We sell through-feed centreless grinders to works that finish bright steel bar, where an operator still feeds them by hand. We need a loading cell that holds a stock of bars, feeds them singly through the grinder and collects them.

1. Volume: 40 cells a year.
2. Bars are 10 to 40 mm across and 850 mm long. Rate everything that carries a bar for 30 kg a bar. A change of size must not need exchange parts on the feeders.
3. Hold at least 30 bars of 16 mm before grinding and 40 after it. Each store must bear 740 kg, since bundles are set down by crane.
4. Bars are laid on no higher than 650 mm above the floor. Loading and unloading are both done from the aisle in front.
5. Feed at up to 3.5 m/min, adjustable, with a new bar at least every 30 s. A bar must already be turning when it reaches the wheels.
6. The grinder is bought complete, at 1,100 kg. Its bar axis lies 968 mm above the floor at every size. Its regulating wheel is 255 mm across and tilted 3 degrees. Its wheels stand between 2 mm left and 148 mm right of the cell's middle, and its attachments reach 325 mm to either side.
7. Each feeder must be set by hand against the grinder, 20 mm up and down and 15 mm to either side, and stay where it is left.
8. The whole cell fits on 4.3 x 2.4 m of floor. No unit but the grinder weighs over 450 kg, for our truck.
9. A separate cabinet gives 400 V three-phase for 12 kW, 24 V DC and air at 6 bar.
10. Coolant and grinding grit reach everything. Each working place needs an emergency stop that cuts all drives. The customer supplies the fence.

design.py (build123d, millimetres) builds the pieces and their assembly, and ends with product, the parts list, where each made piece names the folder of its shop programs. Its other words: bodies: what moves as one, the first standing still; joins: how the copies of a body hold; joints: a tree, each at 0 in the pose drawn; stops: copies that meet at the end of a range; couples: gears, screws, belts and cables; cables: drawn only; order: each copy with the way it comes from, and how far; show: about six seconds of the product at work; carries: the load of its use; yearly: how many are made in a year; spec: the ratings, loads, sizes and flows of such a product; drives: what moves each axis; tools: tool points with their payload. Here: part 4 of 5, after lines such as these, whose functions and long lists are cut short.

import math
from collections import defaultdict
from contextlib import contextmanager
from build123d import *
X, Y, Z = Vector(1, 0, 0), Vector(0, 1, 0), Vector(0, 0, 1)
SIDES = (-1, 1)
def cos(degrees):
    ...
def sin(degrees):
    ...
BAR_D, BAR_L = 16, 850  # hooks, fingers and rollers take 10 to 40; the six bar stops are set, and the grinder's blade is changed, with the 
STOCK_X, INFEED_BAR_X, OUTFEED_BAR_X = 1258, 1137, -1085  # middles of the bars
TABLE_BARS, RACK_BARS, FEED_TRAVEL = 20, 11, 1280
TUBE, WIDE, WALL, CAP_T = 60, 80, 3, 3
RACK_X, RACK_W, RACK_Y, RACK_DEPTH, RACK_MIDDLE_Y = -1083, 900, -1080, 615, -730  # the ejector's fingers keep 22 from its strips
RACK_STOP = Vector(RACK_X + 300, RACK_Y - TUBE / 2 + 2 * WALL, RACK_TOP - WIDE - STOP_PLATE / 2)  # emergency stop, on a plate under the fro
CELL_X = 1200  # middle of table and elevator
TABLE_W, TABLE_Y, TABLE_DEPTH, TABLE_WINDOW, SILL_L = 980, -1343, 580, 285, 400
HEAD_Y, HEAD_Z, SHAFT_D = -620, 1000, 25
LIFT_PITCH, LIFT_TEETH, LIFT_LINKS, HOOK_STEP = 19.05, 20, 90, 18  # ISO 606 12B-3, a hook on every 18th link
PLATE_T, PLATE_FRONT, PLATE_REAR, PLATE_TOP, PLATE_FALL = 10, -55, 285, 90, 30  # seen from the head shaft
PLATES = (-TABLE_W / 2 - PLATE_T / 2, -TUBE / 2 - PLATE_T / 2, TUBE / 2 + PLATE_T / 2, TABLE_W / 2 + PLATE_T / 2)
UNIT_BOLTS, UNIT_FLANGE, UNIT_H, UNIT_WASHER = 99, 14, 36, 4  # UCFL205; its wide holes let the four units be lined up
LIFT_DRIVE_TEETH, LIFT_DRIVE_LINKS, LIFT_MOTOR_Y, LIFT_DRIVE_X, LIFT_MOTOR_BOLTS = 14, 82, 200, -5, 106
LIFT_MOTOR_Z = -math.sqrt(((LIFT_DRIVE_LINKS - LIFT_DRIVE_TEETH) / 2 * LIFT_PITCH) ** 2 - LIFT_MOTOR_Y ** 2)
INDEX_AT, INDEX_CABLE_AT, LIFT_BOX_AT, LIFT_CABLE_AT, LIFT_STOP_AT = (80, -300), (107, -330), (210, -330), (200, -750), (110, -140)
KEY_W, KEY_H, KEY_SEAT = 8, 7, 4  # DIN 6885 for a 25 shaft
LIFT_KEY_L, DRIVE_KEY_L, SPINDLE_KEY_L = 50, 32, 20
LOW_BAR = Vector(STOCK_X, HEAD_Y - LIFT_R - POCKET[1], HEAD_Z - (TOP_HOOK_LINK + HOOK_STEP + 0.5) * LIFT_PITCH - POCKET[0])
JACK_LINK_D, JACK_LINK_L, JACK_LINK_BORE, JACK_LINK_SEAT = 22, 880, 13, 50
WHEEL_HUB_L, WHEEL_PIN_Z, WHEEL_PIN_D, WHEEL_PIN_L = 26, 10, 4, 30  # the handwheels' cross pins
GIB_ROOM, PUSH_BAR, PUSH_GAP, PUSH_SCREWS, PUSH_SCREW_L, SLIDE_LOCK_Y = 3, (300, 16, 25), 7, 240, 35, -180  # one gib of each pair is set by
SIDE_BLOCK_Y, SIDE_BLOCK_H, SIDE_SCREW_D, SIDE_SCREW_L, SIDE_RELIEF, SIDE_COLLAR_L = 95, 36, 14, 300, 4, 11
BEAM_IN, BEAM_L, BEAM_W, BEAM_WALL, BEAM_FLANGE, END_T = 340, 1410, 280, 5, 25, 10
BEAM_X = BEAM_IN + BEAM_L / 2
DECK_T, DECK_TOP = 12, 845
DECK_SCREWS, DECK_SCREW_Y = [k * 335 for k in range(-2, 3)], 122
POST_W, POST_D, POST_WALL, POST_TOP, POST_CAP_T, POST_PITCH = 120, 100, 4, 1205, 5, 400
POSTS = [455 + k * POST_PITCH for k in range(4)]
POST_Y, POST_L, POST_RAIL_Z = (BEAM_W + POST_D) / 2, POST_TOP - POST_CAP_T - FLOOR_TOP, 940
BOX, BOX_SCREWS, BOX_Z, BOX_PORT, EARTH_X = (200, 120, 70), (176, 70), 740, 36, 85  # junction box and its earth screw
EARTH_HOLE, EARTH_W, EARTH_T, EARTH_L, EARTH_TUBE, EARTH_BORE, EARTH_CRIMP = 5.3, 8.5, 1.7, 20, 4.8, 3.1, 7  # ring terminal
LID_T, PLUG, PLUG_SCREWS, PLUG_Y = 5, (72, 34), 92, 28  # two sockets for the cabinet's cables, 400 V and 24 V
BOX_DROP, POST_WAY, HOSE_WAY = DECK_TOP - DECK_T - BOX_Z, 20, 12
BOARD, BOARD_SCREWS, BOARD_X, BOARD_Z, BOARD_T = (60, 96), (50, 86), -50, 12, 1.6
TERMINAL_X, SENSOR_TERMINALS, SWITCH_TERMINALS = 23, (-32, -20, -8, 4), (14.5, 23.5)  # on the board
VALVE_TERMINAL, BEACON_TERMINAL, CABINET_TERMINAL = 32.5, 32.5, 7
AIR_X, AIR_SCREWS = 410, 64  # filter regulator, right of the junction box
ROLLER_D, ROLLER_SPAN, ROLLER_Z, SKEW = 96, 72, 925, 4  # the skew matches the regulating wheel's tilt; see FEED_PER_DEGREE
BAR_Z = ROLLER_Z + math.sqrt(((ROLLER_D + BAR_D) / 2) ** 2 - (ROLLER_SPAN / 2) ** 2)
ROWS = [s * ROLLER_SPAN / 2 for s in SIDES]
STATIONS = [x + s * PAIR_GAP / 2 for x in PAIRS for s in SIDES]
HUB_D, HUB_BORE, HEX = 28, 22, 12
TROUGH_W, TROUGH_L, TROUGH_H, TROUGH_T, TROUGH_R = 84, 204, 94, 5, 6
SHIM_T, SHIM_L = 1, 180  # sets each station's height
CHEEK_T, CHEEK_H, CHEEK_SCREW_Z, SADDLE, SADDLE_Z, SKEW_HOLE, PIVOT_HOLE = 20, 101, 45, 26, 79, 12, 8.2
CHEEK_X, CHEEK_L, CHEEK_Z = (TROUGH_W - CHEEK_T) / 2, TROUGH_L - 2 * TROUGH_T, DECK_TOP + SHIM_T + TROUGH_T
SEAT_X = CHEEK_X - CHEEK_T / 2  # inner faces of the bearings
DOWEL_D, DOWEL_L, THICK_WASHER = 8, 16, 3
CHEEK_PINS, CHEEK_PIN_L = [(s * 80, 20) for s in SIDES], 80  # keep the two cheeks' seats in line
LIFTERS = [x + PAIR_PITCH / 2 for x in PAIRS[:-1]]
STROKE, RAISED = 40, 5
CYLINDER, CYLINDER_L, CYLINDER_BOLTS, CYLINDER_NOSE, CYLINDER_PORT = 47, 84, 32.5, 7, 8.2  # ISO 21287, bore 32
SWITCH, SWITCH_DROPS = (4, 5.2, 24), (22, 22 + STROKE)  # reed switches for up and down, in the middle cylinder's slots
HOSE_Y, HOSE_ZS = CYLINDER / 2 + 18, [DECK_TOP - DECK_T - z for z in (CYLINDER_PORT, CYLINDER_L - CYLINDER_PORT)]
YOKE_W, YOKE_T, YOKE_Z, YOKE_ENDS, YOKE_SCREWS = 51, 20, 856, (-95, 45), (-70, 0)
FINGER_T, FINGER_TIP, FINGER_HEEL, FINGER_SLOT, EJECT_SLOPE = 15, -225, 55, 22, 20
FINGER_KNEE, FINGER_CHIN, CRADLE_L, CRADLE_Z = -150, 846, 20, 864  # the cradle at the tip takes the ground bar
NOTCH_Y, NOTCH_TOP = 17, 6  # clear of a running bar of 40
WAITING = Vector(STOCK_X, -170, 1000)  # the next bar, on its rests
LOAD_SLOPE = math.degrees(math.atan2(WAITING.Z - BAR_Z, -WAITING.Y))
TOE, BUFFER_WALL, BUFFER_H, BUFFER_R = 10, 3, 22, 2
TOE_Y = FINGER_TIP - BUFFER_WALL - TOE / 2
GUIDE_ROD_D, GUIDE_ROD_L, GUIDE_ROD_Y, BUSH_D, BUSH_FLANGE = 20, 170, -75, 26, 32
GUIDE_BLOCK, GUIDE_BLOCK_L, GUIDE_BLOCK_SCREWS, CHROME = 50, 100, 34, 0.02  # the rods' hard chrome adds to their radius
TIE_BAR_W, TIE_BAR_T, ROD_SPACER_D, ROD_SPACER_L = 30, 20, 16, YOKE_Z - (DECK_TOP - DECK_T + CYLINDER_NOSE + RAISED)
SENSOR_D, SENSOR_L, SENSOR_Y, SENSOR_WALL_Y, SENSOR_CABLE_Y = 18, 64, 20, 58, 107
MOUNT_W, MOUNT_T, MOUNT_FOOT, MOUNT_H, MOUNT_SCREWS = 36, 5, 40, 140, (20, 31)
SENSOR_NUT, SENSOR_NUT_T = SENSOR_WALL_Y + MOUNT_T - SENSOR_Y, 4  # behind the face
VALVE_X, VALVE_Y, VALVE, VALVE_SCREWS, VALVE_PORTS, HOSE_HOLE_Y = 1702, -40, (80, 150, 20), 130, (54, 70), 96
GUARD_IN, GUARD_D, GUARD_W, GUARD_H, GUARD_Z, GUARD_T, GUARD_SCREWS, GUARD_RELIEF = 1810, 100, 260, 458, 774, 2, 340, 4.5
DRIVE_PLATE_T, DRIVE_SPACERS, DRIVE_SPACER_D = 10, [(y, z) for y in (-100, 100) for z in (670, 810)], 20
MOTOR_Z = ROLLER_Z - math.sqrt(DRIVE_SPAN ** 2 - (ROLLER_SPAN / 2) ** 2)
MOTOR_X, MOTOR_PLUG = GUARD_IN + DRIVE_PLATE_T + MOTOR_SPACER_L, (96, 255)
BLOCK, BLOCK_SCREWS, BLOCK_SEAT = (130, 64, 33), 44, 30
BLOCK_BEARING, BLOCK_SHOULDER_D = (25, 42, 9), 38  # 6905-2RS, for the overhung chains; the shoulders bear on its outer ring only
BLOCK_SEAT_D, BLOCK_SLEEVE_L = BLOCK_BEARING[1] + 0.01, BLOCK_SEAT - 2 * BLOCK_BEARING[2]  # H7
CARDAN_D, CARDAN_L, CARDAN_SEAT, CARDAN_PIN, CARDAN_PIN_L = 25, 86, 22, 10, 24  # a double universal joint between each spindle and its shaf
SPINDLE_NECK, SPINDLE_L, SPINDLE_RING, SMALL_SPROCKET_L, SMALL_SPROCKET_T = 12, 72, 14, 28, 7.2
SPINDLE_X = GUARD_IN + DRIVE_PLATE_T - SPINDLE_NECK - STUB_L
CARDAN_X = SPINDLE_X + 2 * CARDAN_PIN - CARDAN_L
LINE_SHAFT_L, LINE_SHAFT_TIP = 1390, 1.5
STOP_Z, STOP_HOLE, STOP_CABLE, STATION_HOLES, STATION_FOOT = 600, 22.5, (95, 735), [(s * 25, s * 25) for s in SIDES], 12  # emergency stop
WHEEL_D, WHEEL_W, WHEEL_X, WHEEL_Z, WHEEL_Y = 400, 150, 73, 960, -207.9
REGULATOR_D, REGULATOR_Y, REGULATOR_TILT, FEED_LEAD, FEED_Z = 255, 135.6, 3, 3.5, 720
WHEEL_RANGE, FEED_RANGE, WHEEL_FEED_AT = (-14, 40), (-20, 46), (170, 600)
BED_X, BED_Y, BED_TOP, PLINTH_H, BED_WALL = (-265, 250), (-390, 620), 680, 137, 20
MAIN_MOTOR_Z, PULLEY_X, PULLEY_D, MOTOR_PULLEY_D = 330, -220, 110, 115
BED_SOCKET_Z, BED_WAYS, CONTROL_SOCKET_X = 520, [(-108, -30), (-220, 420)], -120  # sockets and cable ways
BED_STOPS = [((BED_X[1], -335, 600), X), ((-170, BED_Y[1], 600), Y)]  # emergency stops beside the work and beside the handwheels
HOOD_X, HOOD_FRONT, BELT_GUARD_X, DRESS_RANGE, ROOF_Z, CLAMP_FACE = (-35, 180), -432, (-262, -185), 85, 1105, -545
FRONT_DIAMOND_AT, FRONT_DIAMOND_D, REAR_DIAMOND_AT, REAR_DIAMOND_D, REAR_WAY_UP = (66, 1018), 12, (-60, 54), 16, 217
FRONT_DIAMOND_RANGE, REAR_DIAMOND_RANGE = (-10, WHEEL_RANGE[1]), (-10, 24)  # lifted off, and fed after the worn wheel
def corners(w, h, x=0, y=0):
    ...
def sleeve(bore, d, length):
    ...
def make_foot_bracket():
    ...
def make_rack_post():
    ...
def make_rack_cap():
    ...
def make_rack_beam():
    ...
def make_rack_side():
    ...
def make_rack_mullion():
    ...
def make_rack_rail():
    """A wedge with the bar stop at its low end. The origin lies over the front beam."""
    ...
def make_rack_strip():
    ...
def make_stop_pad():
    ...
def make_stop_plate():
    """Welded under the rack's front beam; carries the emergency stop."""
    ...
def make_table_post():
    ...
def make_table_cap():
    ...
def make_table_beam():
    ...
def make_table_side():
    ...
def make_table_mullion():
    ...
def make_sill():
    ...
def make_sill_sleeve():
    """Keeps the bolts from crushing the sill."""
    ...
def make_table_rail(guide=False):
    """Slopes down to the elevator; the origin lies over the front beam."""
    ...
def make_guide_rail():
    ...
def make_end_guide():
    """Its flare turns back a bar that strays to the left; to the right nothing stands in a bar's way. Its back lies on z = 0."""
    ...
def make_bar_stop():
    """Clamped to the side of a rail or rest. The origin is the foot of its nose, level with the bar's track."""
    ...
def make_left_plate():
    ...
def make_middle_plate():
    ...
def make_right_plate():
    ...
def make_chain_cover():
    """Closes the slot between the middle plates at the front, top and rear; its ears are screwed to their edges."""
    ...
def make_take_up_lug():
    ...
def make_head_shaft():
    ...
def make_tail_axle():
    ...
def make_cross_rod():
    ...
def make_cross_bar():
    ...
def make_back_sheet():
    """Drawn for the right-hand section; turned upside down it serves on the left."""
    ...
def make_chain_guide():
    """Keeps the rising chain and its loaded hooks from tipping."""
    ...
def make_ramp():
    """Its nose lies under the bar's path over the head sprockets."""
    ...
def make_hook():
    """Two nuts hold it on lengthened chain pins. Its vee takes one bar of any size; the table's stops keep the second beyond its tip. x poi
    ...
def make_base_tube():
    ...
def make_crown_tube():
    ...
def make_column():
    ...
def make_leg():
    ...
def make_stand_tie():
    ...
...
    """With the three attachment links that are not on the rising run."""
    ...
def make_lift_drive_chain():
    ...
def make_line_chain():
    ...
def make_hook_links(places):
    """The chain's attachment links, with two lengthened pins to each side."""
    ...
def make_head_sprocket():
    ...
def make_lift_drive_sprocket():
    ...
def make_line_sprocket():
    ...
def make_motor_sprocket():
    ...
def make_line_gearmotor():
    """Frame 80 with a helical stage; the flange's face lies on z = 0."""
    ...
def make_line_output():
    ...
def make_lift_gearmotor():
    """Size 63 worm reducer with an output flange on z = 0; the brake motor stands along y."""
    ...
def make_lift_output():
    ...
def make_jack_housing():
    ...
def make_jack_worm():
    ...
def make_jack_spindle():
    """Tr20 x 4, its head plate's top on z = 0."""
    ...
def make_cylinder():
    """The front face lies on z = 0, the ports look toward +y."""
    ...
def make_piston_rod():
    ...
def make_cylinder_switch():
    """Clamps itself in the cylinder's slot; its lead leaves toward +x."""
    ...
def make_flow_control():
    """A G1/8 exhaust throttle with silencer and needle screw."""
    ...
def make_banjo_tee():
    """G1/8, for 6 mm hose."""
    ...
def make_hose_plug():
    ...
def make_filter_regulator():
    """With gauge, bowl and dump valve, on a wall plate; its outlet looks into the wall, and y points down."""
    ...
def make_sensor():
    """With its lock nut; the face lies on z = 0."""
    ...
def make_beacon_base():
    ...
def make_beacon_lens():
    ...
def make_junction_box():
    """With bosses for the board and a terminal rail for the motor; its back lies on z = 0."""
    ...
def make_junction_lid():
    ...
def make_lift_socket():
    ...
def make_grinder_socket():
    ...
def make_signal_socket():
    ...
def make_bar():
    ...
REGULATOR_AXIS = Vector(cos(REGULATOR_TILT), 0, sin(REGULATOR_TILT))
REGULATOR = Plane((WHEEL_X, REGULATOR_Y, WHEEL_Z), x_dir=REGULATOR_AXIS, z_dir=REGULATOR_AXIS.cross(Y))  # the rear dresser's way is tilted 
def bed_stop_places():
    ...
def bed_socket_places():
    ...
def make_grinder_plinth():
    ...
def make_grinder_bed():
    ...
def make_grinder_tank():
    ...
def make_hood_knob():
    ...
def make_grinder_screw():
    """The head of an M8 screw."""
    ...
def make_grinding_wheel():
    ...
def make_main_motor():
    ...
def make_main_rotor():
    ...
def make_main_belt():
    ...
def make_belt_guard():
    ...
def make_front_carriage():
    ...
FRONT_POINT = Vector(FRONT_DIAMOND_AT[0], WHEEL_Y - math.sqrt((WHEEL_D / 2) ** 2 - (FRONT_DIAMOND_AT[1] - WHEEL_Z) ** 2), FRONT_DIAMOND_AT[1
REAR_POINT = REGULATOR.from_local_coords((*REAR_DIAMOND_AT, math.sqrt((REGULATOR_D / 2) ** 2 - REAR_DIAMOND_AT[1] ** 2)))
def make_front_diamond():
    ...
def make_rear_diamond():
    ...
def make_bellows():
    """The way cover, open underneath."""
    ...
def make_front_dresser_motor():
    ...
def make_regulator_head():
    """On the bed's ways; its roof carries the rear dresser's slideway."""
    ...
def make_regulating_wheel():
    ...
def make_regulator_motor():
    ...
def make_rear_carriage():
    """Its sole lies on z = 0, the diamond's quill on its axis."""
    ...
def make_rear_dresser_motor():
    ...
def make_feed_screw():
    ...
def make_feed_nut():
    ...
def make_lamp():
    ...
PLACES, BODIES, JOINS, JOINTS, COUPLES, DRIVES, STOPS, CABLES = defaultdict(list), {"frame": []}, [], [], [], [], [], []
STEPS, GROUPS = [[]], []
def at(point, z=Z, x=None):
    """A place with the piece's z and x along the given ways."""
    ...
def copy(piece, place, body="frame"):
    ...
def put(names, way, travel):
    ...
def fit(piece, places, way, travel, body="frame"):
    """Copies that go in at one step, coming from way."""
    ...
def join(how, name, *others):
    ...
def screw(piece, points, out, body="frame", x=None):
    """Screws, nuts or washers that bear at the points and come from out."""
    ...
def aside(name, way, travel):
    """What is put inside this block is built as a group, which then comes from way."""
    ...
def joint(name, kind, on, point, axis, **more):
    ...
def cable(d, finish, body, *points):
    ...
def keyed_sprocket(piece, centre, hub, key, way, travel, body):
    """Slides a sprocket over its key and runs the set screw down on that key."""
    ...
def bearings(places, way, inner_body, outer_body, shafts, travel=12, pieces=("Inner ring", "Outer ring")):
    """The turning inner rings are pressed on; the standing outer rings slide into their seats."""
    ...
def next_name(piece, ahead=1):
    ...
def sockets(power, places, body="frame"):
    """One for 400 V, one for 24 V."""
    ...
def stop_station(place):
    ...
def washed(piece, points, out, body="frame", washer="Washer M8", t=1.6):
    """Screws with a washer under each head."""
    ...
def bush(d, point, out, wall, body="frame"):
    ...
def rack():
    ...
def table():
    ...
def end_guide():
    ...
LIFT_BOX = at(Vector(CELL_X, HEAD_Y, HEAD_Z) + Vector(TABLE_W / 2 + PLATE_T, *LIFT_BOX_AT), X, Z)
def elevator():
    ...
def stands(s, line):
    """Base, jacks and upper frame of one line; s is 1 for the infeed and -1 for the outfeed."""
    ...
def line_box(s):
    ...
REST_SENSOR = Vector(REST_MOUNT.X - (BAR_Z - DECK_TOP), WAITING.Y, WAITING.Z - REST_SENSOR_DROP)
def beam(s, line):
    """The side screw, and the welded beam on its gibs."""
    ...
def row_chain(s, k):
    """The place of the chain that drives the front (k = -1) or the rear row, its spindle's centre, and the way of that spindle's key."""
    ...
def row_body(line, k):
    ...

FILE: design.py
def line_drive(s, line):
    """Comes in from the line's end, and draws off there for a change of motor, shaft or station; the deck stays."""
    body, out, face = f"{line} side", s * X, GUARD_IN + DRIVE_PLATE_T
    shafts, set_screws = [row_body(line, k) for k in SIDES], []
    for k, y, shaft in zip(SIDES, ROWS, shafts):
        fit("Line shaft", [at((s * (CARDAN_X + CARDAN_SEAT - 0.5 - LINE_SHAFT_L), y, ROLLER_Z), out, row_chain(s, k)[2])], out, LINE_SHAFT_L + 40, shaft)
    with aside("line drive", out, 400):
        plate, = fit("Drive plate", [at((s * (face - DRIVE_PLATE_T / 2), 0, GUARD_Z), X)], Z, 30, body)
        bush(HOSE_WAY, (s * face, *STOP_CABLE), out, plate, body)
        with aside("spindle block", out, 60):
            fit("Spindle block", [at((s * (face + BLOCK[2] / 2), 0, ROLLER_Z), -out)], Z, 30, body)
            spindles, rings = [next_name("Spindle", n) for n in (1, 2)], ("Spindle inner ring", "Spindle outer ring")
            bearings([at((s * (face + BLOCK_SEAT), y, ROLLER_Z), -out) for y in ROWS], -out, shafts, body, spindles, 35, rings)
            sleeves = [at((s * (face + BLOCK_BEARING[2]), y, ROLLER_Z), out) for y in ROWS]
            fit("Outer sleeve", sleeves, -out, 30, body)
            put([copy("Inner sleeve", place, shaft) for place, shaft in zip(sleeves, shafts)], -out, 30)
            bearings([at((s * face, y, ROLLER_Z), out) for y in ROWS], -out, shafts, body, spindles, 12, rings)
        screw("Cap screw M8x30", [(s * GUARD_IN, 0, ROLLER_Z + k * BLOCK_SCREWS / 2) for k in SIDES], -out, body)
        fit("Motor spacer", [at((s * face, *p), out) for p in motor_plate_screw_places(MOTOR_Z)], out, 30, body)
        fit("Motor plate", [at((s * (MOTOR_X + DRIVE_PLATE_T / 2), 0, MOTOR_Z), X)], out, 30, body)
        washed("Cap screw M8x45", [(s * (MOTOR_X + DRIVE_PLATE_T), *p) for p in motor_plate_screw_places(MOTOR_Z)], out, body)
        case, output = copy("Line gearmotor", at((s * MOTOR_X, 0, MOTOR_Z), out, -s * Z), body), copy("Line output shaft", at((s * MOTOR_X, 0, MOTOR_Z), out, Z), line)
        put([case, output], -out, 120)
        screw("Cap screw M8x25", [(s * (MOTOR_X + DRIVE_PLATE_T), *p) for p in motor_screw_places(MOTOR_Z)], out, body)
        driver, driven = keyed_sprocket("Motor sprocket", Vector(s * (SPINDLE_X + SPINDLE_KEY_Z), 0, MOTOR_Z), out, Z, out, 60, line), []
        for k, shaft in zip(SIDES, shafts):
            _, centre, key = row_chain(s, k)
            axis, flat = Vector(0, centre.Y, centre.Z), out.cross(key)
            with aside("spindle", -out, 100):
                spindle, = fit("Spindle", [at(axis + out * SPINDLE_X, out, key)], Z, 30, shaft)
                cardan, = fit("Cardan", [at(axis + out * CARDAN_X, out, key)], -out, 30, shaft)
                join("press", *fit("Cardan pin", [at(axis + out * (SPINDLE_X + CARDAN_PIN) - flat * CARDAN_PIN_L / 2, flat, out)], flat, 30, shaft), spindle, cardan)
            set_screws.append((at(axis + out * (CARDAN_X + CARDAN_PIN) + flat * (HEX / 2 + 6), flat, out), flat, shaft))
            fit("Distance ring", [at(axis + out * (face + BLOCK_SEAT), out)], out, 50, shaft)
            fit("Key 8x7x20", [at(axis + out * (SPINDLE_X + SPINDLE_KEY_Z) + key * (SHAFT_D / 2 - KEY_SEAT), key)], key, 12, shaft)
            driven.append(keyed_sprocket("Line sprocket", centre, -k * out, key, out, 60, shaft))
            joint(shaft, "hinge", body, centre, -X)
    fit("Drive spacer", [at((s * (BEAM_IN + BEAM_L), y, z), out) for y, z in DRIVE_SPACERS[:2]], -Y, 120, body)
    fit("Drive spacer", [at((s * (BEAM_IN + BEAM_L), y, z), out) for y, z in DRIVE_SPACERS[2:]], Y, 160, body)
    screw("Cap screw M8x80", [(s * face, y, z) for y, z in DRIVE_SPACERS], out, body)
    for place, flat, shaft in set_screws:
        fit("Set screw M6x6", [place], flat, 9, shaft)
    for k, sprocket_name in zip(SIDES, driven):
        name = copy("Line chain", row_chain(s, k)[0], body)
        STEPS[-1].append({"put": [name], "in_place": "wound"})
        COUPLES.append({"follows": row_body(line, k), "drive": line, "between": [sprocket_name, driver], "belt": name})
    with aside("guard", out, 120):
        fit("Guard", [at((s * (GUARD_IN + GUARD_D), 0, GUARD_Z), -out, -s * Y)], Z, 30, body)
        fit("Stop button", [at((s * (GUARD_IN + GUARD_D), 0, STOP_Z), out)], out, 60, body)
        fit("Panel nut", [at((s * (GUARD_IN + GUARD_D - GUARD_T), 0, STOP_Z), -out)], -out, 110, body)
    for k in SIDES:
        screw("Button screw M5x12", [(s * (face - DRIVE_PLATE_T / 2), k * GUARD_W / 2, GUARD_Z + n * GUARD_SCREWS / 2) for n in SIDES], k * Y, body)
    joint(line, "hinge", body, (s * MOTOR_X, 0, MOTOR_Z), -X)
    DRIVES.append({"joint": line, "by": [case, output], "rated": 22, "peak": 22, "speed": 1680})  # the motor could give 40; its inverter limits it

def station(s, line, number):
    body, place = f"{line} side", Pos(s * STATIONS[number], 0, 0) * Rot(0, 0, SKEW)
    along, across = Plane(place).x_dir, Plane(place).y_dir
    rollers = [f"{line} {'front' if k < 0 else 'rear'} roller {number + 1}" for k in SIDES]
    rows = [place * at((0, y, ROLLER_Z), -k * X, row_chain(s, k)[2]) for k, y in zip(SIDES, ROWS)]
    fit("Station shim", [place * Pos(0, 0, DECK_TOP)], Z, 150, body)
    with aside("station", Z, 150):
        hubs, treads, bushes, cheeks = [], [], [], []
        for row, roller in zip(rows, rollers):
            with aside("roller", Z, 120):
                hubs += fit("Roller hub", [row], Z, 50, roller)
                treads += fit("Roller tread", [row], along, 60, roller)
                bushes += fit("Drive bush", [row], along, 45, roller)
        for k in SIDES:
            bearings([place * at((k * SEAT_X, y, ROLLER_Z), k * X) for y in ROWS], k * along, rollers, body, hubs)
            cheeks += fit("Cheek", [place * at((k * CHEEK_X, 0, CHEEK_Z), -k * X, -k * Y)], k * along, 30, body)
        for pin in fit("Cheek pin", [place * at((-CHEEK_PIN_L / 2, y, CHEEK_Z + z), X) for y, z in CHEEK_PINS], along, CHEEK_PIN_L + 5, body):
            join("press", pin, *cheeks)
        fit("Trough", [place * Pos(0, 0, DECK_TOP + SHIM_T)], -Z, 110, body)
        for k in SIDES:
            fit("Button screw M6x16", [place * at((n * CHEEK_X, k * TROUGH_L / 2, CHEEK_Z + CHEEK_SCREW_Z), k * Y) for n in SIDES], k * across, 20, body)
    for k, roller, row, hub, tread, drive_bush in zip(SIDES, rollers, rows, hubs, treads, bushes):
        join("overmould", tread, hub)
        join("snap", drive_bush, hub)
        joint(roller, "hinge", body, row.position, -along)
        COUPLES.append({"follows": roller, "drive": row_body(line, k), "ratio": 1, "between": [drive_bush, next_name("Line shaft", 1 + (k > 0))]})


def switch_places(s):
    return [(Vector(s * LIFTERS[1] + k * (CYLINDER - SWITCH[0]) / 2, 0, DECK_TOP - DECK_T - drop), k * X) for k, drop in zip(SIDES, SWITCH_DROPS)]


def deck(s, line, lifter, finger_name):
    body, under, xs = f"{line} side", DECK_TOP - DECK_T, [s * x for x in LIFTERS]
    with aside("deck", Z, 420):
        plate, = fit("Deck", [at((s * BEAM_X, 0, DECK_TOP - DECK_T / 2), s * Z, s * X)], Z, 30, body)
        for name in fit("Dowel", [at((s * x, 0, CHEEK_Z - DOWEL_L)) for x in STATIONS], Z, 30, body):
            join("press", name, plate)
        for x in xs:
            with aside("guide", -Z, 30):
                housing, = fit("Guide block", [at((x, GUIDE_ROD_Y, under))], Z, 30, body)
                for z, way in ((under, Z), (under - GUIDE_BLOCK_L, -Z)):
                    join("press", *fit("Guide bush", [at((x, GUIDE_ROD_Y, z), way)], way, 25, body), housing)
        for name in fit("Wiper", [at((x, GUIDE_ROD_Y, DECK_TOP)) for x in xs], Z, 15, body):
            join("press", name, plate)
        for d, x, y in [(BOX_PORT, s * VALVE_X, HOSE_HOLE_Y)] + [(HOSE_WAY, x, SENSOR_CABLE_Y) for x in xs]:
            bush(d, (x, y, DECK_TOP), Z, plate, body)
        cylinders = [[copy("Cylinder", at((x, 0, under)), body), copy("Piston rod", at((x, 0, under + RAISED)), lifter)] for x in xs]
        put([name for pair in cylinders for name in pair], -Z, 30)
        screw("Button screw M6x25", [(a, b, DECK_TOP) for x in xs for a, b in lifter_screw_places(x)], Z, body)
        tees = fit("Banjo tee", [at((x, CYLINDER / 2, z), Y) for x in xs for z in HOSE_ZS], Y, 130, body)
        for z, tee in zip(HOSE_ZS, tees):
            join("press", *fit("Hose plug", [at((xs[0] - s * 16, HOSE_Y, z), -s * X)], -s * X, 20, body), tee)
        for point, out in switch_places(s):
            join("clamp", *fit("Cylinder switch", [at(point, Z, out)], out, 15, body), cylinders[1][0])
        fit("Rod spacer", [at((x, 0, YOKE_Z - ROD_SPACER_L)) for x in xs], Z, 30, lifter)
        for x in xs:
            with aside("fingers", Z, 200):
                fit("Yoke", [at((x, 0, YOKE_Z + YOKE_T / 2))], Z, 30, lifter)
                fit("Guide rod", [at((x, GUIDE_ROD_Y, YOKE_Z - GUIDE_ROD_L))], -Z, 30, lifter)
                screw("Cap screw M10x35", [(x, GUIDE_ROD_Y, YOKE_Z + YOKE_T)], Z, lifter)
                for k in SIDES:
                    middle = x + k * (YOKE_W + FINGER_T) / 2
                    name, = fit(finger_name, [at((middle, 0, BAR_Z), X)], k * X, 30, lifter)
                    screw("Button screw M6x25", [(middle + k * FINGER_T / 2, y, YOKE_Z + YOKE_T / 2) for y in YOKE_SCREWS], k * X, lifter)
                    join("glue", *fit("Buffer", [at((middle, TOE_Y, CRADLE_Z))], Z, 25, lifter), name)
        fit("Cap screw M8x40", [at((x, 0, YOKE_Z + YOKE_T)) for x in xs], Z, 170, lifter)
        fit("Tie bar", [at((xs[1], GUIDE_ROD_Y, YOKE_Z - GUIDE_ROD_L - TIE_BAR_T / 2))], -Z, 40, lifter)
        screw("Cap screw M10x35", [(x, GUIDE_ROD_Y, YOKE_Z - GUIDE_ROD_L - TIE_BAR_T) for x in xs], -Z, lifter)
        fit("Sensor mount", [at((x, SENSOR_WALL_Y, DECK_TOP), Y, -X) for x in xs], Z, 160, body)
        fit("Button screw M5x16", [at((x + a, y, DECK_TOP + MOUNT_T)) for x in xs for a, y in mount_screw_places()], Z, 160, body)
        fit("Sensor", [at((x, SENSOR_Y, BAR_Z), Y) for x in xs], Y, 130, body)
        fit("Valve", [at((s * VALVE_X, VALVE_Y, DECK_TOP))], Z, 80, body)
        fit("Cap screw M5x30", [at((s * VALVE_X, VALVE_Y + k * VALVE_SCREWS / 2, DECK_TOP + VALVE[2])) for k in SIDES], Z, 80, body)
        fit("Flow control", [at((s * VALVE_X + x, VALVE_Y + y, DECK_TOP + VALVE[2])) for x, y in corners(*VALVE_PORTS)[::2]], Z, 60, body)
        for number in range(len(STATIONS)):
            station(s, line, number)
        clamps = [Vector(s * x + k * CHEEK_X, 0, CHEEK_Z + SADDLE_Z) for x in STATIONS for k in SIDES]
        screw("Thick washer M6", clamps, Z, body)
        screw("Cap screw M6x100", [p + Z * THICK_WASHER for p in clamps], Z, body)
    fit("Button screw M5x20", [at((s * (BEAM_X + x), k * DECK_SCREW_Y, DECK_TOP)) for x in DECK_SCREWS for k in SIDES], Z, 400, body)
    joint(lifter, "slide", body, (xs[1], 0, under), Z, range=[-RAISED, STROKE - RAISED])
    DRIVES.append({"joint": lifter, "by": cylinders[1], "rated": 3 * 480, "peak": 3 * 480, "speed": 100})


def roller_line(s, line, lifter, finger_name):
    with aside(f"{line} line", s * X, 300):
        stands(s, line)
        beam(s, line)
        deck(s, line, lifter, finger_name)
        line_drive(s, line)


FRONT_DRESS = [WHEEL_X + s * DRESS_RANGE - FRONT_DIAMOND_AT[0] for s in SIDES]  # each diamond runs off both faces of its wheel
REAR_DRESS = [s * DRESS_RANGE - REAR_DIAMOND_AT[0] for s in SIDES]


def grinder():
    parts = {"frame": ("Grinder plinth", "Grinder bed", "Grinder tank", "Work rest"),
             "wheel slide": ("Wheel head", "Wheel hood", "Main motor", "Main belt", "Belt guard", "Front dresser motor", "Bellows", "Lamp"),
             "grinding spindle": ("Grinding wheel", "Wheel spindle"), "main rotor": ("Main rotor",), "front dresser": ("Front carriage",),
             "regulator slide": ("Regulator head", "Regulator motor", "Rear dresser motor"), "regulating wheel": ("Regulating wheel",),
             "feed wheel": ("Feed screw",), "wheel feed": ("Wheel feed screw",)}
    names = [copy(piece, Location(), body) for body, pieces in parts.items() for piece in pieces]
    sole, up = REGULATOR.from_local_coords((*REAR_DIAMOND_AT, REAR_WAY_UP)), REGULATOR.z_dir
    names += [copy("Rear carriage", at(sole, up, REGULATOR_AXIS), "rear dresser"), copy("Rear diamond", at(REAR_POINT, up, REGULATOR_AXIS), "rear diamond"),
              copy("Front diamond", at(FRONT_POINT, -Y), "front diamond")]
    for body, wheel, screw_name, (x, y, z), travel in (("regulator slide", "feed wheel", "Feed screw-1", (WHEEL_X, 460, FEED_Z), FEED_RANGE),
                                                       ("wheel slide", "wheel feed", "Wheel feed screw-1", (WHEEL_FEED_AT[0], WHEEL_Y - 25, WHEEL_FEED_AT[1]), WHEEL_RANGE)):
        names.append(copy("Feed nut", at((x, y, z), Y), body))
        pair = [names[-1], screw_name]
        joint(body, "slide", "frame", (WHEEL_X, y, BED_TOP + 15), Y, range=list(travel), holds_by=pair)
        joint(wheel, "hinge", "frame", (x, BED_Y[1], z), Y, range=[360 * end / FEED_LEAD for end in travel], holds_by=pair)
        COUPLES.append({"follows": body, "drive": wheel, "ratio": FEED_LEAD / 360, "between": pair, "unit": True})
    names += [copy("Hood knob", at(point, out), "wheel slide") for point, out in (((-17, HOOD_FRONT, 1042), -Y), ((HOOD_X[1], -171, 1130), X))]
    names += [copy("Grinder screw", at((x, HOOD_FRONT, 1038), -Y), "wheel slide") for x in (57, 141)]
    names += [copy("Grinder screw", at((x, CLAMP_FACE, 872), -Y), "wheel slide") for x in (-104, -36, 176, 204)]
    names += [copy("Grinder screw", at((WHEEL_X + 32 * k, 121, ROOF_Z)), "regulator slide") for k in range(-2, 3)]
    put(names, Z, 100)
    for place in bed_stop_places():
        stop_station(place)
    sockets("Grinder socket", bed_socket_places())
    joint("grinding spindle", "hinge", "wheel slide", (WHEEL_X, WHEEL_Y, WHEEL_Z), -X)
    joint("main rotor", "hinge", "wheel slide", (PULLEY_X, WHEEL_Y, MAIN_MOTOR_Z), -X)
    joint("regulating wheel", "hinge", "regulator slide", REGULATOR.origin, -REGULATOR_AXIS)
    joint("front dresser", "slide", "wheel slide", (FRONT_DIAMOND_AT[0], -510, 915), X, range=FRONT_DRESS)
    joint("rear dresser", "slide", "regulator slide", sole, REGULATOR_AXIS, range=REAR_DRESS)
    joint("front diamond", "slide", "front dresser", FRONT_POINT, Y, range=list(FRONT_DIAMOND_RANGE), holds_by=["Front diamond-1", "Front carriage-1"],
          after={"front dresser": FRONT_DRESS[1]})
    joint("rear diamond", "slide", "rear dresser", REAR_POINT, -up, range=list(REAR_DIAMOND_RANGE), holds_by=["Rear diamond-1", "Rear carriage-1"],
          after={"rear dresser": REAR_DRESS[1]})
    COUPLES.append({"follows": "main rotor", "drive": "grinding spindle", "between": ["Main rotor-1", "Wheel spindle-1"], "belt": "Main belt-1"})
    DRIVES.extend([{"joint": "grinding spindle", "by": ["Main motor-1", "Main rotor-1"], "rated": 45, "peak": 100, "speed": 9120},
                   {"joint": "regulating wheel", "by": ["Regulator motor-1", "Regulating wheel-1"], "rated": 40, "peak": 100, "speed": 1848, "brake": True},
                   {"joint": "front dresser", "by": ["Front dresser motor-1", "Front carriage-1"], "rated": 500, "peak": 900, "speed": 10},
                   {"joint": "rear dresser", "by": ["Rear dresser motor-1", "Rear carriage-1"], "rated": 500, "peak": 900, "speed": 10}])


def lay_bars(places, rails):
    for place in places:
        join("rests", *fit("Bar", [at(place)], Z, 300), *rails)


grinder()
roller_line(1, "infeed", "loader", "Loader finger")
roller_line(-1, "outfeed", "ejector", "Ejector finger")
with aside("table and elevator", -Y, 400):
    table_bars, table_rails = table()
    hook_rows = elevator()
    end_guide()
rack_bars, rack_strips = rack()

for row, place in enumerate((LOW_BAR + Z * HOOK_STEP * LIFT_PITCH, LOW_BAR)):
    join("rests", *fit("Bar", [at(place)], Z if row == 0 else X, 150 if row == 0 else 1000, "hooks"), *hook_rows[row])
lay_bars(table_bars, table_rails)
lay_bars(rack_bars, rack_strips)

LIFTED = STROKE - RAISED
TO_NOTCH = (NOTCH_Y - BAR_D / 2 - WAITING.Y) / cos(LOAD_SLOPE)
TO_BUFFER = math.hypot(FINGER_TIP - BUFFER_R, CRADLE_Z + BUFFER_H - BUFFER_R - BAR_Z) - BAR_D / 2 - BUFFER_R
fit("Bar", [at((INFEED_BAR_X, 0, BAR_Z))], Z, 300, "feed")
joint("feed", "slide", "infeed side", (INFEED_BAR_X, 0, BAR_Z), -X, range=[0, FEED_TRAVEL], lifts_off=True, comes_out=True, holds_by="load")
for name, on, place, way, travel, holder, stop, after in (
        ("waiting bar", "loader", WAITING, Vector(0, cos(LOAD_SLOPE), -sin(LOAD_SLOPE)), TO_NOTCH, "Bar stop-2", "Loader finger-5", {"feed": FEED_TRAVEL}),
        ("ground bar", "ejector", (OUTFEED_BAR_X, 0, BAR_Z), Vector(0, -cos(EJECT_SLOPE), -sin(EJECT_SLOPE)), TO_BUFFER, BODIES["outfeed front roller 5"][1], "Buffer-9", {})):
    bar, = fit("Bar", [at(place)], Z, 300, name)
    joint(name, "slide", on, place, way, range=[0, travel], lifts_off=True, holds_by=[bar, holder], after={**after, on: LIFTED})
    STOPS.append({"joint": name, "at": travel, "between": [bar, stop]})
next(j for j in JOINTS if j["name"] == "loader")["after"] = {"feed": FEED_TRAVEL}


# ---------------------------------------------------------------- Cables and hoses
# The cabinet (PLC, three inverters, the grinder's starters and servo drive, safety relay, 24 V supply) stands apart; its cables end in the sockets of the three
# junction boxes and of the grinder. It holds the isolator, a breaker for each rail and motor, and the reset without which nothing starts after a stop or a loss of supply.
#   Sockets:                         400 V and 24 V never share one. The 400 V sockets of lines, elevator and grinder have three different keys; a 24 V plug fits none of them.
#                                    A wire bridge in each 24 V socket tells the PLC which box it is plugged into.
#   400 V 3~, 16 A, from the mains:  each line motor, 1.9 A, from a 0.75 kW inverter that limits it to 22 N m at the gear's output, by 4 x 1 + 2 x 0.5 mm2 from the box's terminal rail to its plug;
#                                    the lift motor, 1.5 A (2.4 A peak), from a 0.75 kW inverter, and its brake from a contactor, by 4 x 1 + 4 x 0.5 mm2.
#                                    The thin pairs serve the thermal protectors and the brake.
#   Grinder, 400 V 3~, 25 A:         behind two safety contactors in series: spindle motor, 15 A, from a star-delta starter with a DC brake, by 7 x 2.5 mm2, and two
#                                    dresser motors from reversing contactors. The regulating servo from its drive, by a hybrid cable with the encoder's pairs; the lamp on 24 V.
#   Earth:                           socket, terminal rail, each motor's cable, and a lug with a screw of its own in the beam or the elevator's plate.
#   24 V DC, 3 A, from the cabinet:  one field board to a box, fused 1.1 A. It feeds the bar sensors (3 x 0.34 mm2) and the lifter's up and down switches (2 x 0.14 mm2) and passes
#                                    them to PLC inputs; its two transistors switch the valve's coil and the beacon, 0.13 A each, from PLC outputs, by 2 x 0.5 mm2.
#   Interlocks:                      no bar is fed unless loader and ejector report down and the pressure switch is made; the elevator indexes only with the loader down
#                                    and no bar over the sensor at the rests.
#   Stop circuit, 24 V:              two NC contacts of each of the six stop buttons (two guards, elevator, rack, and two on the grinder), by 4 x 0.5 mm2, to the safety relay.
#                                    It cuts all seven motors: safe torque off on the three inverters and the servo drive, and the two safety contactors for spindle and
#                                    dressers. The brakes of lift and servo drop, the DC brake stops the wheel within 10 s, and the air is vented.
#                                    The hooks and rollers run open: the circuit has terminals for the gate switch of the site's fence, and stays open without it.
#   Air, 6 bar:                      the cabinet's dump valve and pressure switch, coupling, filter regulator, 8 mm hose, 5/2 valve, two 6 mm hoses along the cylinders' tees.
#                                    One flow control in each of the valve's exhausts, on top of the deck, sets the speed of all three cylinders.
POWER, SIGNAL, AIR, CONDUIT, EARTH = "black rubber", "#55585c plastic", "#2f7fd6 plastic", "#d4d4d6 plastic", "#9bc020 plastic"
RAIL_TOP, TERMINAL_TOP, ENTRY_Z = 28, BOARD_Z + BOARD_T + 10, POST_D / 2


def seen_from(place, *points):
    """Points and ways, given in a piece's own coordinates."""
    return [((place * Pos(point)).position, (Rot(place.orientation) * Pos(way)).position) for point, way in points]


def by_port(box, end, port):
    """From a terminal of a junction box over a loop and out through its back."""
    end, port = Vector(end), Vector(*port, end[2])
    return seen_from(box, (end, Z), ((end + port) / 2 + Z * min(30, (port - end).length / 2), (port - end).normalized()), (port, -Z), (port - Z * (end.Z + 10), -Z))


def by_entry(box, end, side, offset):
    """From a terminal of a junction box out through one of its sides."""
    end = Vector(end)
    return seen_from(box, (end, Z), ((side * min(side * end.X + 26, 76), (end.Y + 3 * offset) / 4, ENTRY_Z), side * X), ((side * BOX[0] / 2, offset, ENTRY_Z), side * X))


def terminal(y, side=1):
    return BOARD_X + side * TERMINAL_X, y, TERMINAL_TOP


def box_leads(box, body):
    """The sockets' own leads to the board and the terminal rail, and the frame's earth wire."""
    cable(4, EARTH, body, *seen_from(box, ((EARTH_X, EARTH_L - EARTH_W / 2, 3 + EARTH_TUBE / 2), Y), ((EARTH_X, 34, 24), Z), ((70, 28, 44), -X), ((55, 18, RAIL_TOP), -Z)))
    cable(6, SIGNAL, body, *seen_from(box, ((-30, PLUG_Y, BOX[2]), -Z), (terminal(CABINET_TERMINAL, -1), -Z)))
    cable(6, SIGNAL, body, *seen_from(box, ((26, PLUG_Y + 6, BOX[2]), -Z), ((42, 40, RAIL_TOP), -Z)))
    cable(8, POWER, body, *seen_from(box, ((26, -PLUG_Y, BOX[2]), -Z), ((46, -34, RAIL_TOP), -Z)))


def wire_line(s, line):
    body, box, out, valve = f"{line} side", line_box(s), s * X, Vector(s * VALVE_X, VALVE_Y, DECK_TOP)
    hole, outlets = Vector(s * VALVE_X, HOSE_HOLE_Y, DECK_TOP - DECK_T / 2), VALVE_Y + VALVE[1] / 2
    box_leads(box, body)
    # The motor's lead hangs in a loop, so that its plug comes out of the beam with the drive
    cable(9, POWER, body, *by_port(box, (66, 6, RAIL_TOP), (9, 5)), ((s * BEAM_X + 9 + s * 45, 96, BOX_Z - 6), out), ((s * 1200, 96, 660), out), ((s * 1300, 96, BOX_Z - 6), out),
          ((s * 1420, 96, 660), out), ((s * 1540, 96, MOTOR_Z), out), ((s * (MOTOR_X - MOTOR_PLUG[1]), MOTOR_PLUG[0], MOTOR_Z), out))
    for (point, way), y, port in zip(switch_places(s), SWITCH_TERMINALS, ((-10, 2), (-6, 9))):
        lead = point + way * (SWITCH[0] / 2 + 4) - Z * 8
        cable(3, SIGNAL, body, *by_port(box, terminal(y), port), (lead + way * 14 + Y * 70, -Y), (lead + way * 14 + Y * 14, -Y), (lead, -way))
    if s > 0:
        cable(4, SIGNAL, body, *by_port(box, terminal(SENSOR_TERMINALS[3]), (0, 11)), ((BEAM_X, 0, BOX_Z - 5), -Y), ((BEAM_X, -BEAM_W / 2 + 20, BOX_Z), -Y), ((BEAM_X, -BEAM_W / 2 - 6, BOX_Z), -Y),
              (REST_SENSOR - Z * 180, Z), (REST_SENSOR - Z * SENSOR_L, Z))
    else:
        back = RACK_STOP + Y * PLATE_T
        cable(6, SIGNAL, body, *by_port(box, (44, 26, RAIL_TOP), (0, 12)), ((-BEAM_X, 0, BOX_Z - 12), -Y), ((-BEAM_X, -BEAM_W / 2 + 20, BOX_Z), -Y), ((-BEAM_X, -BEAM_W / 2 - 6, BOX_Z), -Y),
              ((-BEAM_X, -290, BOX_Z - 100), -Y), ((-BEAM_X, RACK_Y + RACK_DEPTH, RACK_STOP.Z), -Y), (back + Y * 60, -Y), (back - Y * (PLATE_T + 20), -Y))
        for through in CABLES[-1]["through"][-4:]:  # from its loop on, the lead stays with the rack
            through[0] = "frame"
    for x, y, port in zip(sorted(s * x for x in LIFTERS), SENSOR_TERMINALS, ((2, -12), (-5, -7), (-2, 2))):
        way, drop = X * math.copysign(1, x - s * BEAM_X), SENSOR_CABLE_Y
        cable(4, SIGNAL, body, *by_port(box, terminal(y), port), (Vector(x, drop, 775) - way * 22, way), ((x, drop, 800), Z), ((x, drop, BAR_Z - 29), Z), ((x, SENSOR_Y + SENSOR_L, BAR_Z), -Y))
    cable(5, SIGNAL, body, *by_port(box, terminal(VALVE_TERMINAL), (7, -5)), ((s * (BEAM_X + 70), 118, 790), out), (hole + Vector(-s * 30, 9, -40), out),
          (hole + Vector(s * 7, 9, 0), Z), ((valve.X + s * 7, 70, DECK_TOP + 42), -Y), ((valve.X + s * 7, VALVE_Y + 55, DECK_TOP + 42), -Y))
    post, air = Vector(s * POSTS[-1], POST_Y, BOX_Z), box.position + X * AIR_X

    def past_regulator(z):
        bow = ((POSTS[-2] + POST_W / 2, 0), (air.X, 40), (POSTS[-1] - POST_W / 2, 0))
        return [((x, POST_Y + y, BOX_Z + z), out) for x, y in bow if s > 0]
    cable(5, SIGNAL, body, *by_entry(box, terminal(BEACON_TERMINAL, -1), s, -4), *past_regulator(4), (post + Vector(-s * 40, 0, 4), out), (post + Z * 44, Z), ((post.X, POST_Y, POST_TOP + 20), Z))
    cable(6, SIGNAL, body, *by_entry(box, (54, 34, RAIL_TOP), s, 4), *past_regulator(-4), (post + Vector(s * POST_W / 2, 0, -4), out), ((s * 1765, 145, STOP_CABLE[1]), -Y),
          ((s * GUARD_IN, *STOP_CABLE), out), ((s * 1850, STOP_CABLE[0], 700), -Z), ((s * 1840, 40, STOP_Z), -Y), ((s * (GUARD_IN + GUARD_D - 42), 0, STOP_Z), out))
    cable(8, AIR, body, (air + Y * 8, -Y), (air - Y * 6, -Y), (air + Vector(s * 40, -42, 10), out), (hole + Vector(-s * 130, 8, -40), out), (hole + Vector(-s * 45, 8, -40), out), (hole + Vector(-s * 7, 8, 0), Z),
          ((valve.X - s * 7, 75, DECK_TOP + 27), -Y), ((valve.X - s * 7, VALVE_Y + 55, DECK_TOP + 27), -Y))
    for k, z in zip(SIDES, HOSE_ZS):
        down = hole + Vector(s * k * 8, -7, 0)
        cable(6, AIR, body, ((down.X, outlets, DECK_TOP + 13), Y), ((down.X, down.Y - 20, DECK_TOP + 14), Y), (down, -Z), (down + Vector(-s * 30, 0, -29 - 5 * k), -out), ((s * 1450, down.Y, down.Z - 29 - 5 * k), -out),
              ((s * (LIFTERS[-1] + 20), HOSE_Y, z), -out), ((s * LIFTERS[0], HOSE_Y, z), -out))


def wire_elevator():
    """All three leave the box through its back and keep behind the hooks."""
    head, inner = Vector(CELL_X, HEAD_Y, HEAD_Z), LIFT_BOX.position - X * PLATE_T
    low, index, stop = head + Vector(0, *LIFT_CABLE_AT), head + Vector(TUBE / 2, *INDEX_CABLE_AT), head + Vector(TABLE_W / 2, *LIFT_STOP_AT)
    motor = head + Vector(PLATES[1] - 190, LIFT_MOTOR_Y + 63, LIFT_MOTOR_Z + 120)  # its terminal box
    box_leads(LIFT_BOX, "frame")
    cable(11, POWER, "frame", *by_port(LIFT_BOX, (60, 0, RAIL_TOP), (-7, 0)), (inner + Vector(-50, 0, -60), -Z), (low + Vector(TABLE_W / 2 - 50, 0, 70), -Z), (low + X * 360, -X), (low - X * 140, -X),
          (motor - Z * 160, Z), (motor, Z))
    cable(4, SIGNAL, "frame", *by_port(LIFT_BOX, terminal(SENSOR_TERMINALS[2]), (3, 9)), (index + Vector(180, 80, 0), -X), (index + X * 22, -X), (index - X * 12, -X),
          (head + Vector(TUBE / 2 + PLATE_T + SENSOR_NUT + SENSOR_NUT_T - SENSOR_L, *INDEX_AT), X))
    cable(6, SIGNAL, "frame", *by_port(LIFT_BOX, (44, 30, RAIL_TOP), (8, -4)), ((inner + stop) / 2 - X * 45, (stop - inner).normalized()), (stop - X * 5, X), (stop + X * (PLATE_T + 20), X))


def wire_grinder():
    (lamp, dresser), z = [Vector(x, y, BED_TOP) for x, y in BED_WAYS], BED_SOCKET_Z
    left, right = [Vector(x, dresser.Y, z) for x in BED_X]
    (front, _), (rear, _) = [(Vector(point), out) for point, out in BED_STOPS]

    def socket(x):
        return (x, BED_Y[1] - LID_T, z), Y

    def moving(d, finish, body, *points):
        cable(d, finish, "frame", *points)
        CABLES[-1]["through"][0][0] = body
    moving(14, POWER, "wheel slide", ((-110, WHEEL_Y + 40, 478), Y), ((-60, -40, 440), Y), ((10, 50, z - 10), Y), socket(4))
    moving(5, CONDUIT, "wheel slide", ((lamp.X, -176, 1072), Y), ((lamp.X, lamp.Y, 990), -Z), (lamp - Z * 60, -Z), ((-15, 50, z), Y), socket(CONTROL_SOCKET_X + 20))
    moving(8, CONDUIT, "wheel slide", ((-296, -475, 925), Y), ((-296, -400, 840), -Z), ((-296, -300, z), Y), (left + Vector(-31, -60, 0), Y), (left, X), (left + X * 60, X), ((-26, 540, z), Y), socket(-26))
    moving(8, CONDUIT, "regulator slide", ((-245, 230, 1080), Y), (dresser + Vector(0, 30, 220), -Z), (dresser, -Z), (dresser - Z * 50, -Z), ((-14, 540, z), Y), socket(-14))
    moving(10, CONDUIT, "regulator slide", ((258, REGULATOR_Y + 51, 968), Y), ((262, 340, 880), (Y - Z).normalized()), (right + Vector(70, 0, 120), -Z), (right, -X), (right - X * 60, -X), ((22, 540, z), Y), socket(22))
    cable(6, SIGNAL, "frame", (front + X * 20, -X), (front - X * 15, -X), (front + Vector(-38, 30, -45), Y), ((205, -80, z + 25), Y), ((10, 40, z + 22), Y), ((10, 100, z + 22), Y), socket(CONTROL_SOCKET_X))
    cable(6, SIGNAL, "frame", (rear + Y * 20, -Y), (rear - Y * 25, -Y), (rear + Vector(15, -70, -40), -Z), socket(CONTROL_SOCKET_X - 20))


wire_line(1, "infeed")
wire_line(-1, "outfeed")
wire_elevator()
wire_grinder()


def placed(name, piece):
    return [place * piece for place in PLACES[name]]


if __name__ == "__main__":
    assembly = Compound(children=[
        *placed("Foot bracket", make_foot_bracket()),  # Foot bracket
        *placed("Rack post", make_rack_post()),  # Rack post
        *placed("Rack cap", make_rack_cap()),  # Rack cap
        *placed("Rack beam", make_rack_beam()),  # Rack beam
        *placed("Rack side", make_rack_side()),  # Rack side
        *placed("Rack mullion", make_rack_mullion()),  # Rack mullion
        *placed("Table post", make_table_post()),  # Table post
        *placed("Table cap", make_table_cap()),  # Table cap
        *placed("Table beam", make_table_beam()),  # Table beam
        *placed("Table side", make_table_side()),  # Table side
        *placed("Table mullion", make_table_mullion()),  # Table mullion
        *placed("Sill", make_sill()),  # Sill
        *placed("Sill sleeve", make_sill_sleeve()),  # Sill sleeve
        *placed("Base tube", make_base_tube()),  # Base tube
        *placed("Crown tube", make_crown_tube()),  # Crown tube
        *placed("Column", make_column()),  # Column
        *placed("Leg", make_leg()),  # Leg
        *placed("Stand tie", make_stand_tie()),  # Stand tie
        *placed("Jack bridge", make_jack_bridge()),  # Jack bridge
        *placed("Pedestal", make_pedestal()),  # Pedestal
        *placed("Jack seat", make_jack_seat()),  # Jack seat
        *placed("Slide pad", make_slide_pad()),  # Slide pad
        *placed("Dovetail", make_dovetail()),  # Dovetail
        *placed("Side block", make_side_block()),  # Side block
        *placed("Stop plate", make_stop_plate()),  # Stop plate
        *placed("Table rail", make_table_rail()),  # Table rail
        *placed("Guide rail", make_guide_rail()),  # Guide rail
        *placed("Left plate", make_left_plate()),  # Left plate
        *placed("Middle plate", make_middle_plate()),  # Middle plate
        *placed("Right plate", make_right_plate()),  # Right plate
        *placed("Take-up lug", make_take_up_lug()),  # Take-up lug
        *placed("Ramp", make_ramp()),  # Ramp
        *placed("Beam floor", make_beam_floor()),  # Beam floor
        *placed("Outfeed floor", make_outfeed_floor()),  # Outfeed floor
        *placed("Push bar", make_push_bar()),  # Push bar
        *placed("Front wall", make_front_wall()),  # Front wall
        *placed("Rear wall", make_rear_wall()),  # Rear wall
        *placed("Inner end", make_inner_end()),  # Inner end
        *placed("Outer end", make_outer_end()),  # Outer end
        *placed("Post", make_post()),  # Post
        *placed("Post rail", make_post_rail()),  # Post rail
        *placed("Post cap", make_post_cap()),  # Post cap
        *placed("Beacon cap", make_beacon_cap()),  # Beacon cap
        *placed("Bar rest", make_bar_rest()),  # Bar rest
        *placed("Deck", make_deck()),  # Deck
        *placed("Loader finger", make_loader_finger()),  # Loader finger
        *placed("Ejector finger", make_ejector_finger()),  # Ejector finger
        *placed("Rack rail", make_rack_rail()),  # Rack rail
        *placed("End guide", make_end_guide()),  # End guide
        *placed("Bar stop", make_bar_stop()),  # Bar stop
        *placed("Chain cover", make_chain_cover()),  # Chain cover
        *placed("Cross rod", make_cross_rod()),  # Cross rod
        *placed("Cross bar", make_cross_bar()),  # Cross bar
        *placed("Trough", make_trough()),  # Trough
        *placed("Station shim", make_station_shim()),  # Station shim
        *placed("Yoke", make_yoke()),  # Yoke
        *placed("Sensor mount", make_sensor_mount()),  # Sensor mount
        *placed("Hook", make_hook()),  # Hook
        *placed("Jack link", make_jack_link()),  # Jack link
        *placed("Tie bar", make_tie_bar()),  # Tie bar
        *placed("Drive spacer", make_drive_spacer()),  # Drive spacer
        *placed("Motor spacer", make_motor_spacer()),  # Motor spacer
        *placed("Rod spacer", make_rod_spacer()),  # Rod spacer
        *placed("Head shaft", make_head_shaft()),  # Head shaft
        *placed("Tail axle", make_tail_axle()),  # Tail axle
        *placed("Line shaft", make_line_shaft()),  # Line shaft
        *placed("Spindle", make_spindle()),  # Spindle
        *placed("Side screw", make_side_screw()),  # Side screw
        *placed("Roller hub", make_roller_hub()),  # Roller hub
        *placed("Guide rod", make_guide_rod()),  # Guide rod
        *placed("Gib", make_gib()),  # Gib
        *placed("Side nut", make_side_nut()),  # Side nut
        *placed("Cheek", make_cheek()),  # Cheek
        *placed("Spindle block", make_spindle_block()),  # Spindle block
        *placed("Guide block", make_guide_block()),  # Guide block
        *placed("Back sheet", make_back_sheet()),  # Back sheet
        *placed("Guard", make_guard()),  # Guard
        *placed("Drive plate", make_drive_plate()),  # Drive plate
        *placed("Motor plate", make_motor_plate()),  # Motor plate
        *placed("Rack strip", make_rack_strip()),  # Rack strip
        *placed("Chain guide", make_chain_guide()),  # Chain guide
        *placed("Stop pad", make_stop_pad()),  # Stop pad
        *placed("Roller tread", make_roller_tread()),  # Roller tread
        *placed("Drive bush", make_drive_bush()),  # Drive bush
        *placed("Field board", make_field_board()),  # Field board
        *placed("Washer M8", sleeve(8.4, 16, 1.6)),  # Washer M8
        *placed("Washer M10", sleeve(10.5, 20, 2)),  # Washer M10

        *placed("Thick washer M10", sleeve(10.5, 26, UNIT_WASHER)),  # Thick washer M10
        *placed("Thick washer M6", sleeve(6.4, 18, THICK_WASHER)),  # Thick washer M6
        *placed("Lock nut M5", make_lock_nut()),  # Lock nut M5
        *placed("Link pin", make_dowel(WHEEL_PIN_D, JACK_LINK_D)),  # Link pin
        *placed("Panel nut", make_nut(22)),  # Panel nut
        *placed("Key 8x7x20", make_key(SPINDLE_KEY_L)),  # Key 8x7x20
        *placed("Key 8x7x32", make_key(DRIVE_KEY_L)),  # Key 8x7x32
        *placed("Key 8x7x50", make_key(LIFT_KEY_L)),  # Key 8x7x50
        *placed("Axle collar", sleeve(SHAFT_D, 45, 12)),  # Axle collar
        *placed("Screw collar", sleeve(SIDE_SCREW_D, 30, SIDE_COLLAR_L)),  # Screw collar
        *placed("Distance ring", sleeve(25.1, HUB_D, SPINDLE_RING)),  # Distance ring
        *placed("Dowel", make_dowel(DOWEL_D, DOWEL_L)),  # Dowel
        *placed("Cross pin", make_dowel(WHEEL_PIN_D, WHEEL_PIN_L)),  # Cross pin
        *placed("Cardan pin", make_dowel(WHEEL_PIN_D, CARDAN_PIN_L)),  # Cardan pin
        *placed("Cheek pin", make_dowel(DOWEL_D, CHEEK_PIN_L)),  # Cheek pin
        *placed("Cable bush 12", make_cable_bush(HOSE_WAY)),  # Cable bush 12
        *placed("Cable bush 20", make_cable_bush(POST_WAY)),  # Cable bush 20
        *placed("Cable bush 36", make_cable_bush(BOX_PORT)),  # Cable bush 36
        *placed("Inner sleeve", sleeve(25.1, HUB_D, BLOCK_SLEEVE_L)),  # Inner sleeve
        *placed("Outer sleeve", sleeve(BLOCK_SHOULDER_D, BLOCK_BEARING[1] - 0.1, BLOCK_SLEEVE_L)),  # Outer sleeve
        *placed("Bearing unit", make_unit_housing()),  # Bearing unit
        *placed("Bearing unit ring", make_unit_ring()),  # Bearing unit ring
        *placed("Rising hook links", make_hook_links(HOOK_LINKS[:2])),  # Rising hook links
        *placed("Line output shaft", make_line_output()),  # Line output shaft
        *placed("Lift output shaft", make_lift_output()),  # Lift output shaft
        *placed("Bar", make_bar()),  # Bar
        *placed("Anchor foot", make_anchor_foot()),  # Anchor foot
        *placed("Banjo tee", make_banjo_tee()),  # Banjo tee
        *placed("Beacon base", make_beacon_base()),  # Beacon base
        *placed("Beacon lens", make_beacon_lens()),  # Beacon lens
        *placed("Bellows", make_bellows()),  # Bellows
        *placed("Belt guard", make_belt_guard()),  # Belt guard
        *placed("Bolt M10x25", make_bolt(10, 25)),  # Bolt M10x25
        *placed("Bolt M10x30", make_bolt(10, 30)),  # Bolt M10x30
        *placed("Bolt M10x80", make_bolt(10, 80)),  # Bolt M10x80
        *placed("Bolt M10x100", make_bolt(10, 100)),  # Bolt M10x100
        *placed("Buffer", make_buffer()),  # Buffer
        *placed("Button screw M5x12", make_button_screw(5, 12)),  # Button screw M5x12
        *placed("Button screw M5x16", make_button_screw(5, 16)),  # Button screw M5x16
        *placed("Button screw M5x20", make_button_screw(5, 20)),  # Button screw M5x20
        *placed("Button screw M5x8", make_button_screw(5, 8)),  # Button screw M5x8
        *placed("Button screw M6x12", make_button_screw(6, 12)),  # Button screw M6x12
        *placed("Button screw M6x16", make_button_screw(6, 16)),  # Button screw M6x16
        *placed("Button screw M6x25", make_button_screw(6, 25)),  # Button screw M6x25
        *placed("Cap screw M10x30", make_cap_screw(10, 30)),  # Cap screw M10x30
        *placed("Cap screw M10x35", make_cap_screw(10, 35)),  # Cap screw M10x35
        *placed("Cap screw M10x40", make_cap_screw(10, 40)),  # Cap screw M10x40
        *placed("Cap screw M3x8", make_cap_screw(3, 8)),  # Cap screw M3x8
        *placed("Cap screw M5x10", make_cap_screw(5, 10)),  # Cap screw M5x10
        *placed("Cap screw M5x20", make_cap_screw(5, 20)),  # Cap screw M5x20
        *placed("Cap screw M5x30", make_cap_screw(5, 30)),  # Cap screw M5x30
        *placed("Cap screw M6x100", make_cap_screw(6, 100)),  # Cap screw M6x100
        *placed("Cap screw M6x12", make_cap_screw(6, 12)),  # Cap screw M6x12
        *placed("Cap screw M8x20", make_cap_screw(8, 20)),  # Cap screw M8x20
        *placed("Cap screw M8x25", make_cap_screw(8, 25)),  # Cap screw M8x25
        *placed("Cap screw M8x30", make_cap_screw(8, 30)),  # Cap screw M8x30
        *placed("Cap screw M8x35", make_cap_screw(8, 35)),  # Cap screw M8x35
        *placed("Cap screw M8x40", make_cap_screw(8, 40)),  # Cap screw M8x40
        *placed("Cap screw M8x45", make_cap_screw(8, 45)),  # Cap screw M8x45
        *placed("Cap screw M8x80", make_cap_screw(8, 80)),  # Cap screw M8x80
        *placed("Cardan", make_cardan()),  # Cardan
        *placed("Countersunk screw M5x16", make_countersunk_screw(16)),  # Countersunk screw M5x16
        *placed("Cylinder", make_cylinder()),  # Cylinder
        *placed("Cylinder switch", make_cylinder_switch()),  # Cylinder switch
        *placed("Earth lug", make_earth_lug()),  # Earth lug
        *placed("Feed nut", make_feed_nut()),  # Feed nut
        *placed("Feed screw", make_feed_screw()),  # Feed screw
        *placed("Filter regulator", make_filter_regulator()),  # Filter regulator
        *placed("Flow control", make_flow_control()),  # Flow control
        *placed("Foot", make_foot()),  # Foot
        *placed("Front carriage", make_front_carriage()),  # Front carriage
        *placed("Front diamond", make_front_diamond()),  # Front diamond
        *placed("Front dresser motor", make_front_dresser_motor()),  # Front dresser motor
        *placed("Grinder bed", make_grinder_bed()),  # Grinder bed
        *placed("Grinder plinth", make_grinder_plinth()),  # Grinder plinth
        *placed("Grinder screw", make_grinder_screw()),  # Grinder screw
        *placed("Grinder socket", make_grinder_socket()),  # Grinder socket
        *placed("Grinder tank", make_grinder_tank()),  # Grinder tank
        *placed("Grinding wheel", make_grinding_wheel()),  # Grinding wheel
        *placed("Guide bush", make_guide_bush()),  # Guide bush
        *placed("Guide screw", make_guide_screw()),  # Guide screw
        *placed("Handwheel", make_handwheel()),  # Handwheel
        *placed("Head sprocket", make_head_sprocket()),  # Head sprocket
        *placed("Hood knob", make_hood_knob()),  # Hood knob
        *placed("Hose plug", make_hose_plug()),  # Hose plug
        *placed("Index sensor", make_sensor()),  # Index sensor
        *placed("Inner ring", make_inner_ring()),  # Inner ring
        *placed("Jack housing", make_jack_housing()),  # Jack housing
        *placed("Jack spindle", make_jack_spindle()),  # Jack spindle
        *placed("Jack worm", make_jack_worm()),  # Jack worm
        *placed("Junction box", make_junction_box()),  # Junction box
        *placed("Junction lid", make_junction_lid()),  # Junction lid
        *placed("Lamp", make_lamp()),  # Lamp
        *placed("Lift chain", make_lift_chain()),  # Lift chain
        *placed("Lift drive chain", make_lift_drive_chain()),  # Lift drive chain
        *placed("Lift drive sprocket", make_lift_drive_sprocket()),  # Lift drive sprocket
        *placed("Lift gearmotor", make_lift_gearmotor()),  # Lift gearmotor
        *placed("Lift socket", make_lift_socket()),  # Lift socket
        *placed("Line chain", make_line_chain()),  # Line chain
        *placed("Line gearmotor", make_line_gearmotor()),  # Line gearmotor
        *placed("Line sprocket", make_line_sprocket()),  # Line sprocket
        *placed("Main belt", make_main_belt()),  # Main belt
        *placed("Main motor", make_main_motor()),  # Main motor
        *placed("Main rotor", make_main_rotor()),  # Main rotor
        *placed("Motor sprocket", make_motor_sprocket()),  # Motor sprocket
        *placed("Nut M10", make_nut(10)),  # Nut M10
        *placed("Nut M12", make_nut(12)),  # Nut M12
        *placed("Nut M5", make_nut(5)),  # Nut M5
        *placed("Nut M8", make_nut(8)),  # Nut M8
        *placed("Outer ring", make_outer_ring()),  # Outer ring
        *placed("Piston rod", make_piston_rod()),  # Piston rod
        *placed("Rear carriage", make_rear_carriage()),  # Rear carriage
        *placed("Rear diamond", make_rear_diamond()),  # Rear diamond
        *placed("Rear dresser motor", make_rear_dresser_motor()),  # Rear dresser motor
        *placed("Regulating wheel", make_regulating_wheel()),  # Regulating wheel
        *placed("Regulator head", make_regulator_head()),  # Regulator head
        *placed("Regulator motor", make_regulator_motor()),  # Regulator motor
        *placed("Sensor", make_sensor()),  # Sensor
        *placed("Set screw M6x10", make_set_screw(6, 10)),  # Set screw M6x10
        *placed("Set screw M6x16", make_set_screw(6, 16)),  # Set screw M6x16
        *placed("Set screw M6x6", make_set_screw(6, 6)),  # Set screw M6x6
        *placed("Set screw M8x35", make_set_screw(8, PUSH_SCREW_L)),  # Set screw M8x35
        *placed("Signal socket", make_signal_socket()),  # Signal socket
        *placed("Sill shim", make_sill_shim()),  # Sill shim
        *placed("Spindle inner ring", make_spindle_inner_ring()),  # Spindle inner ring
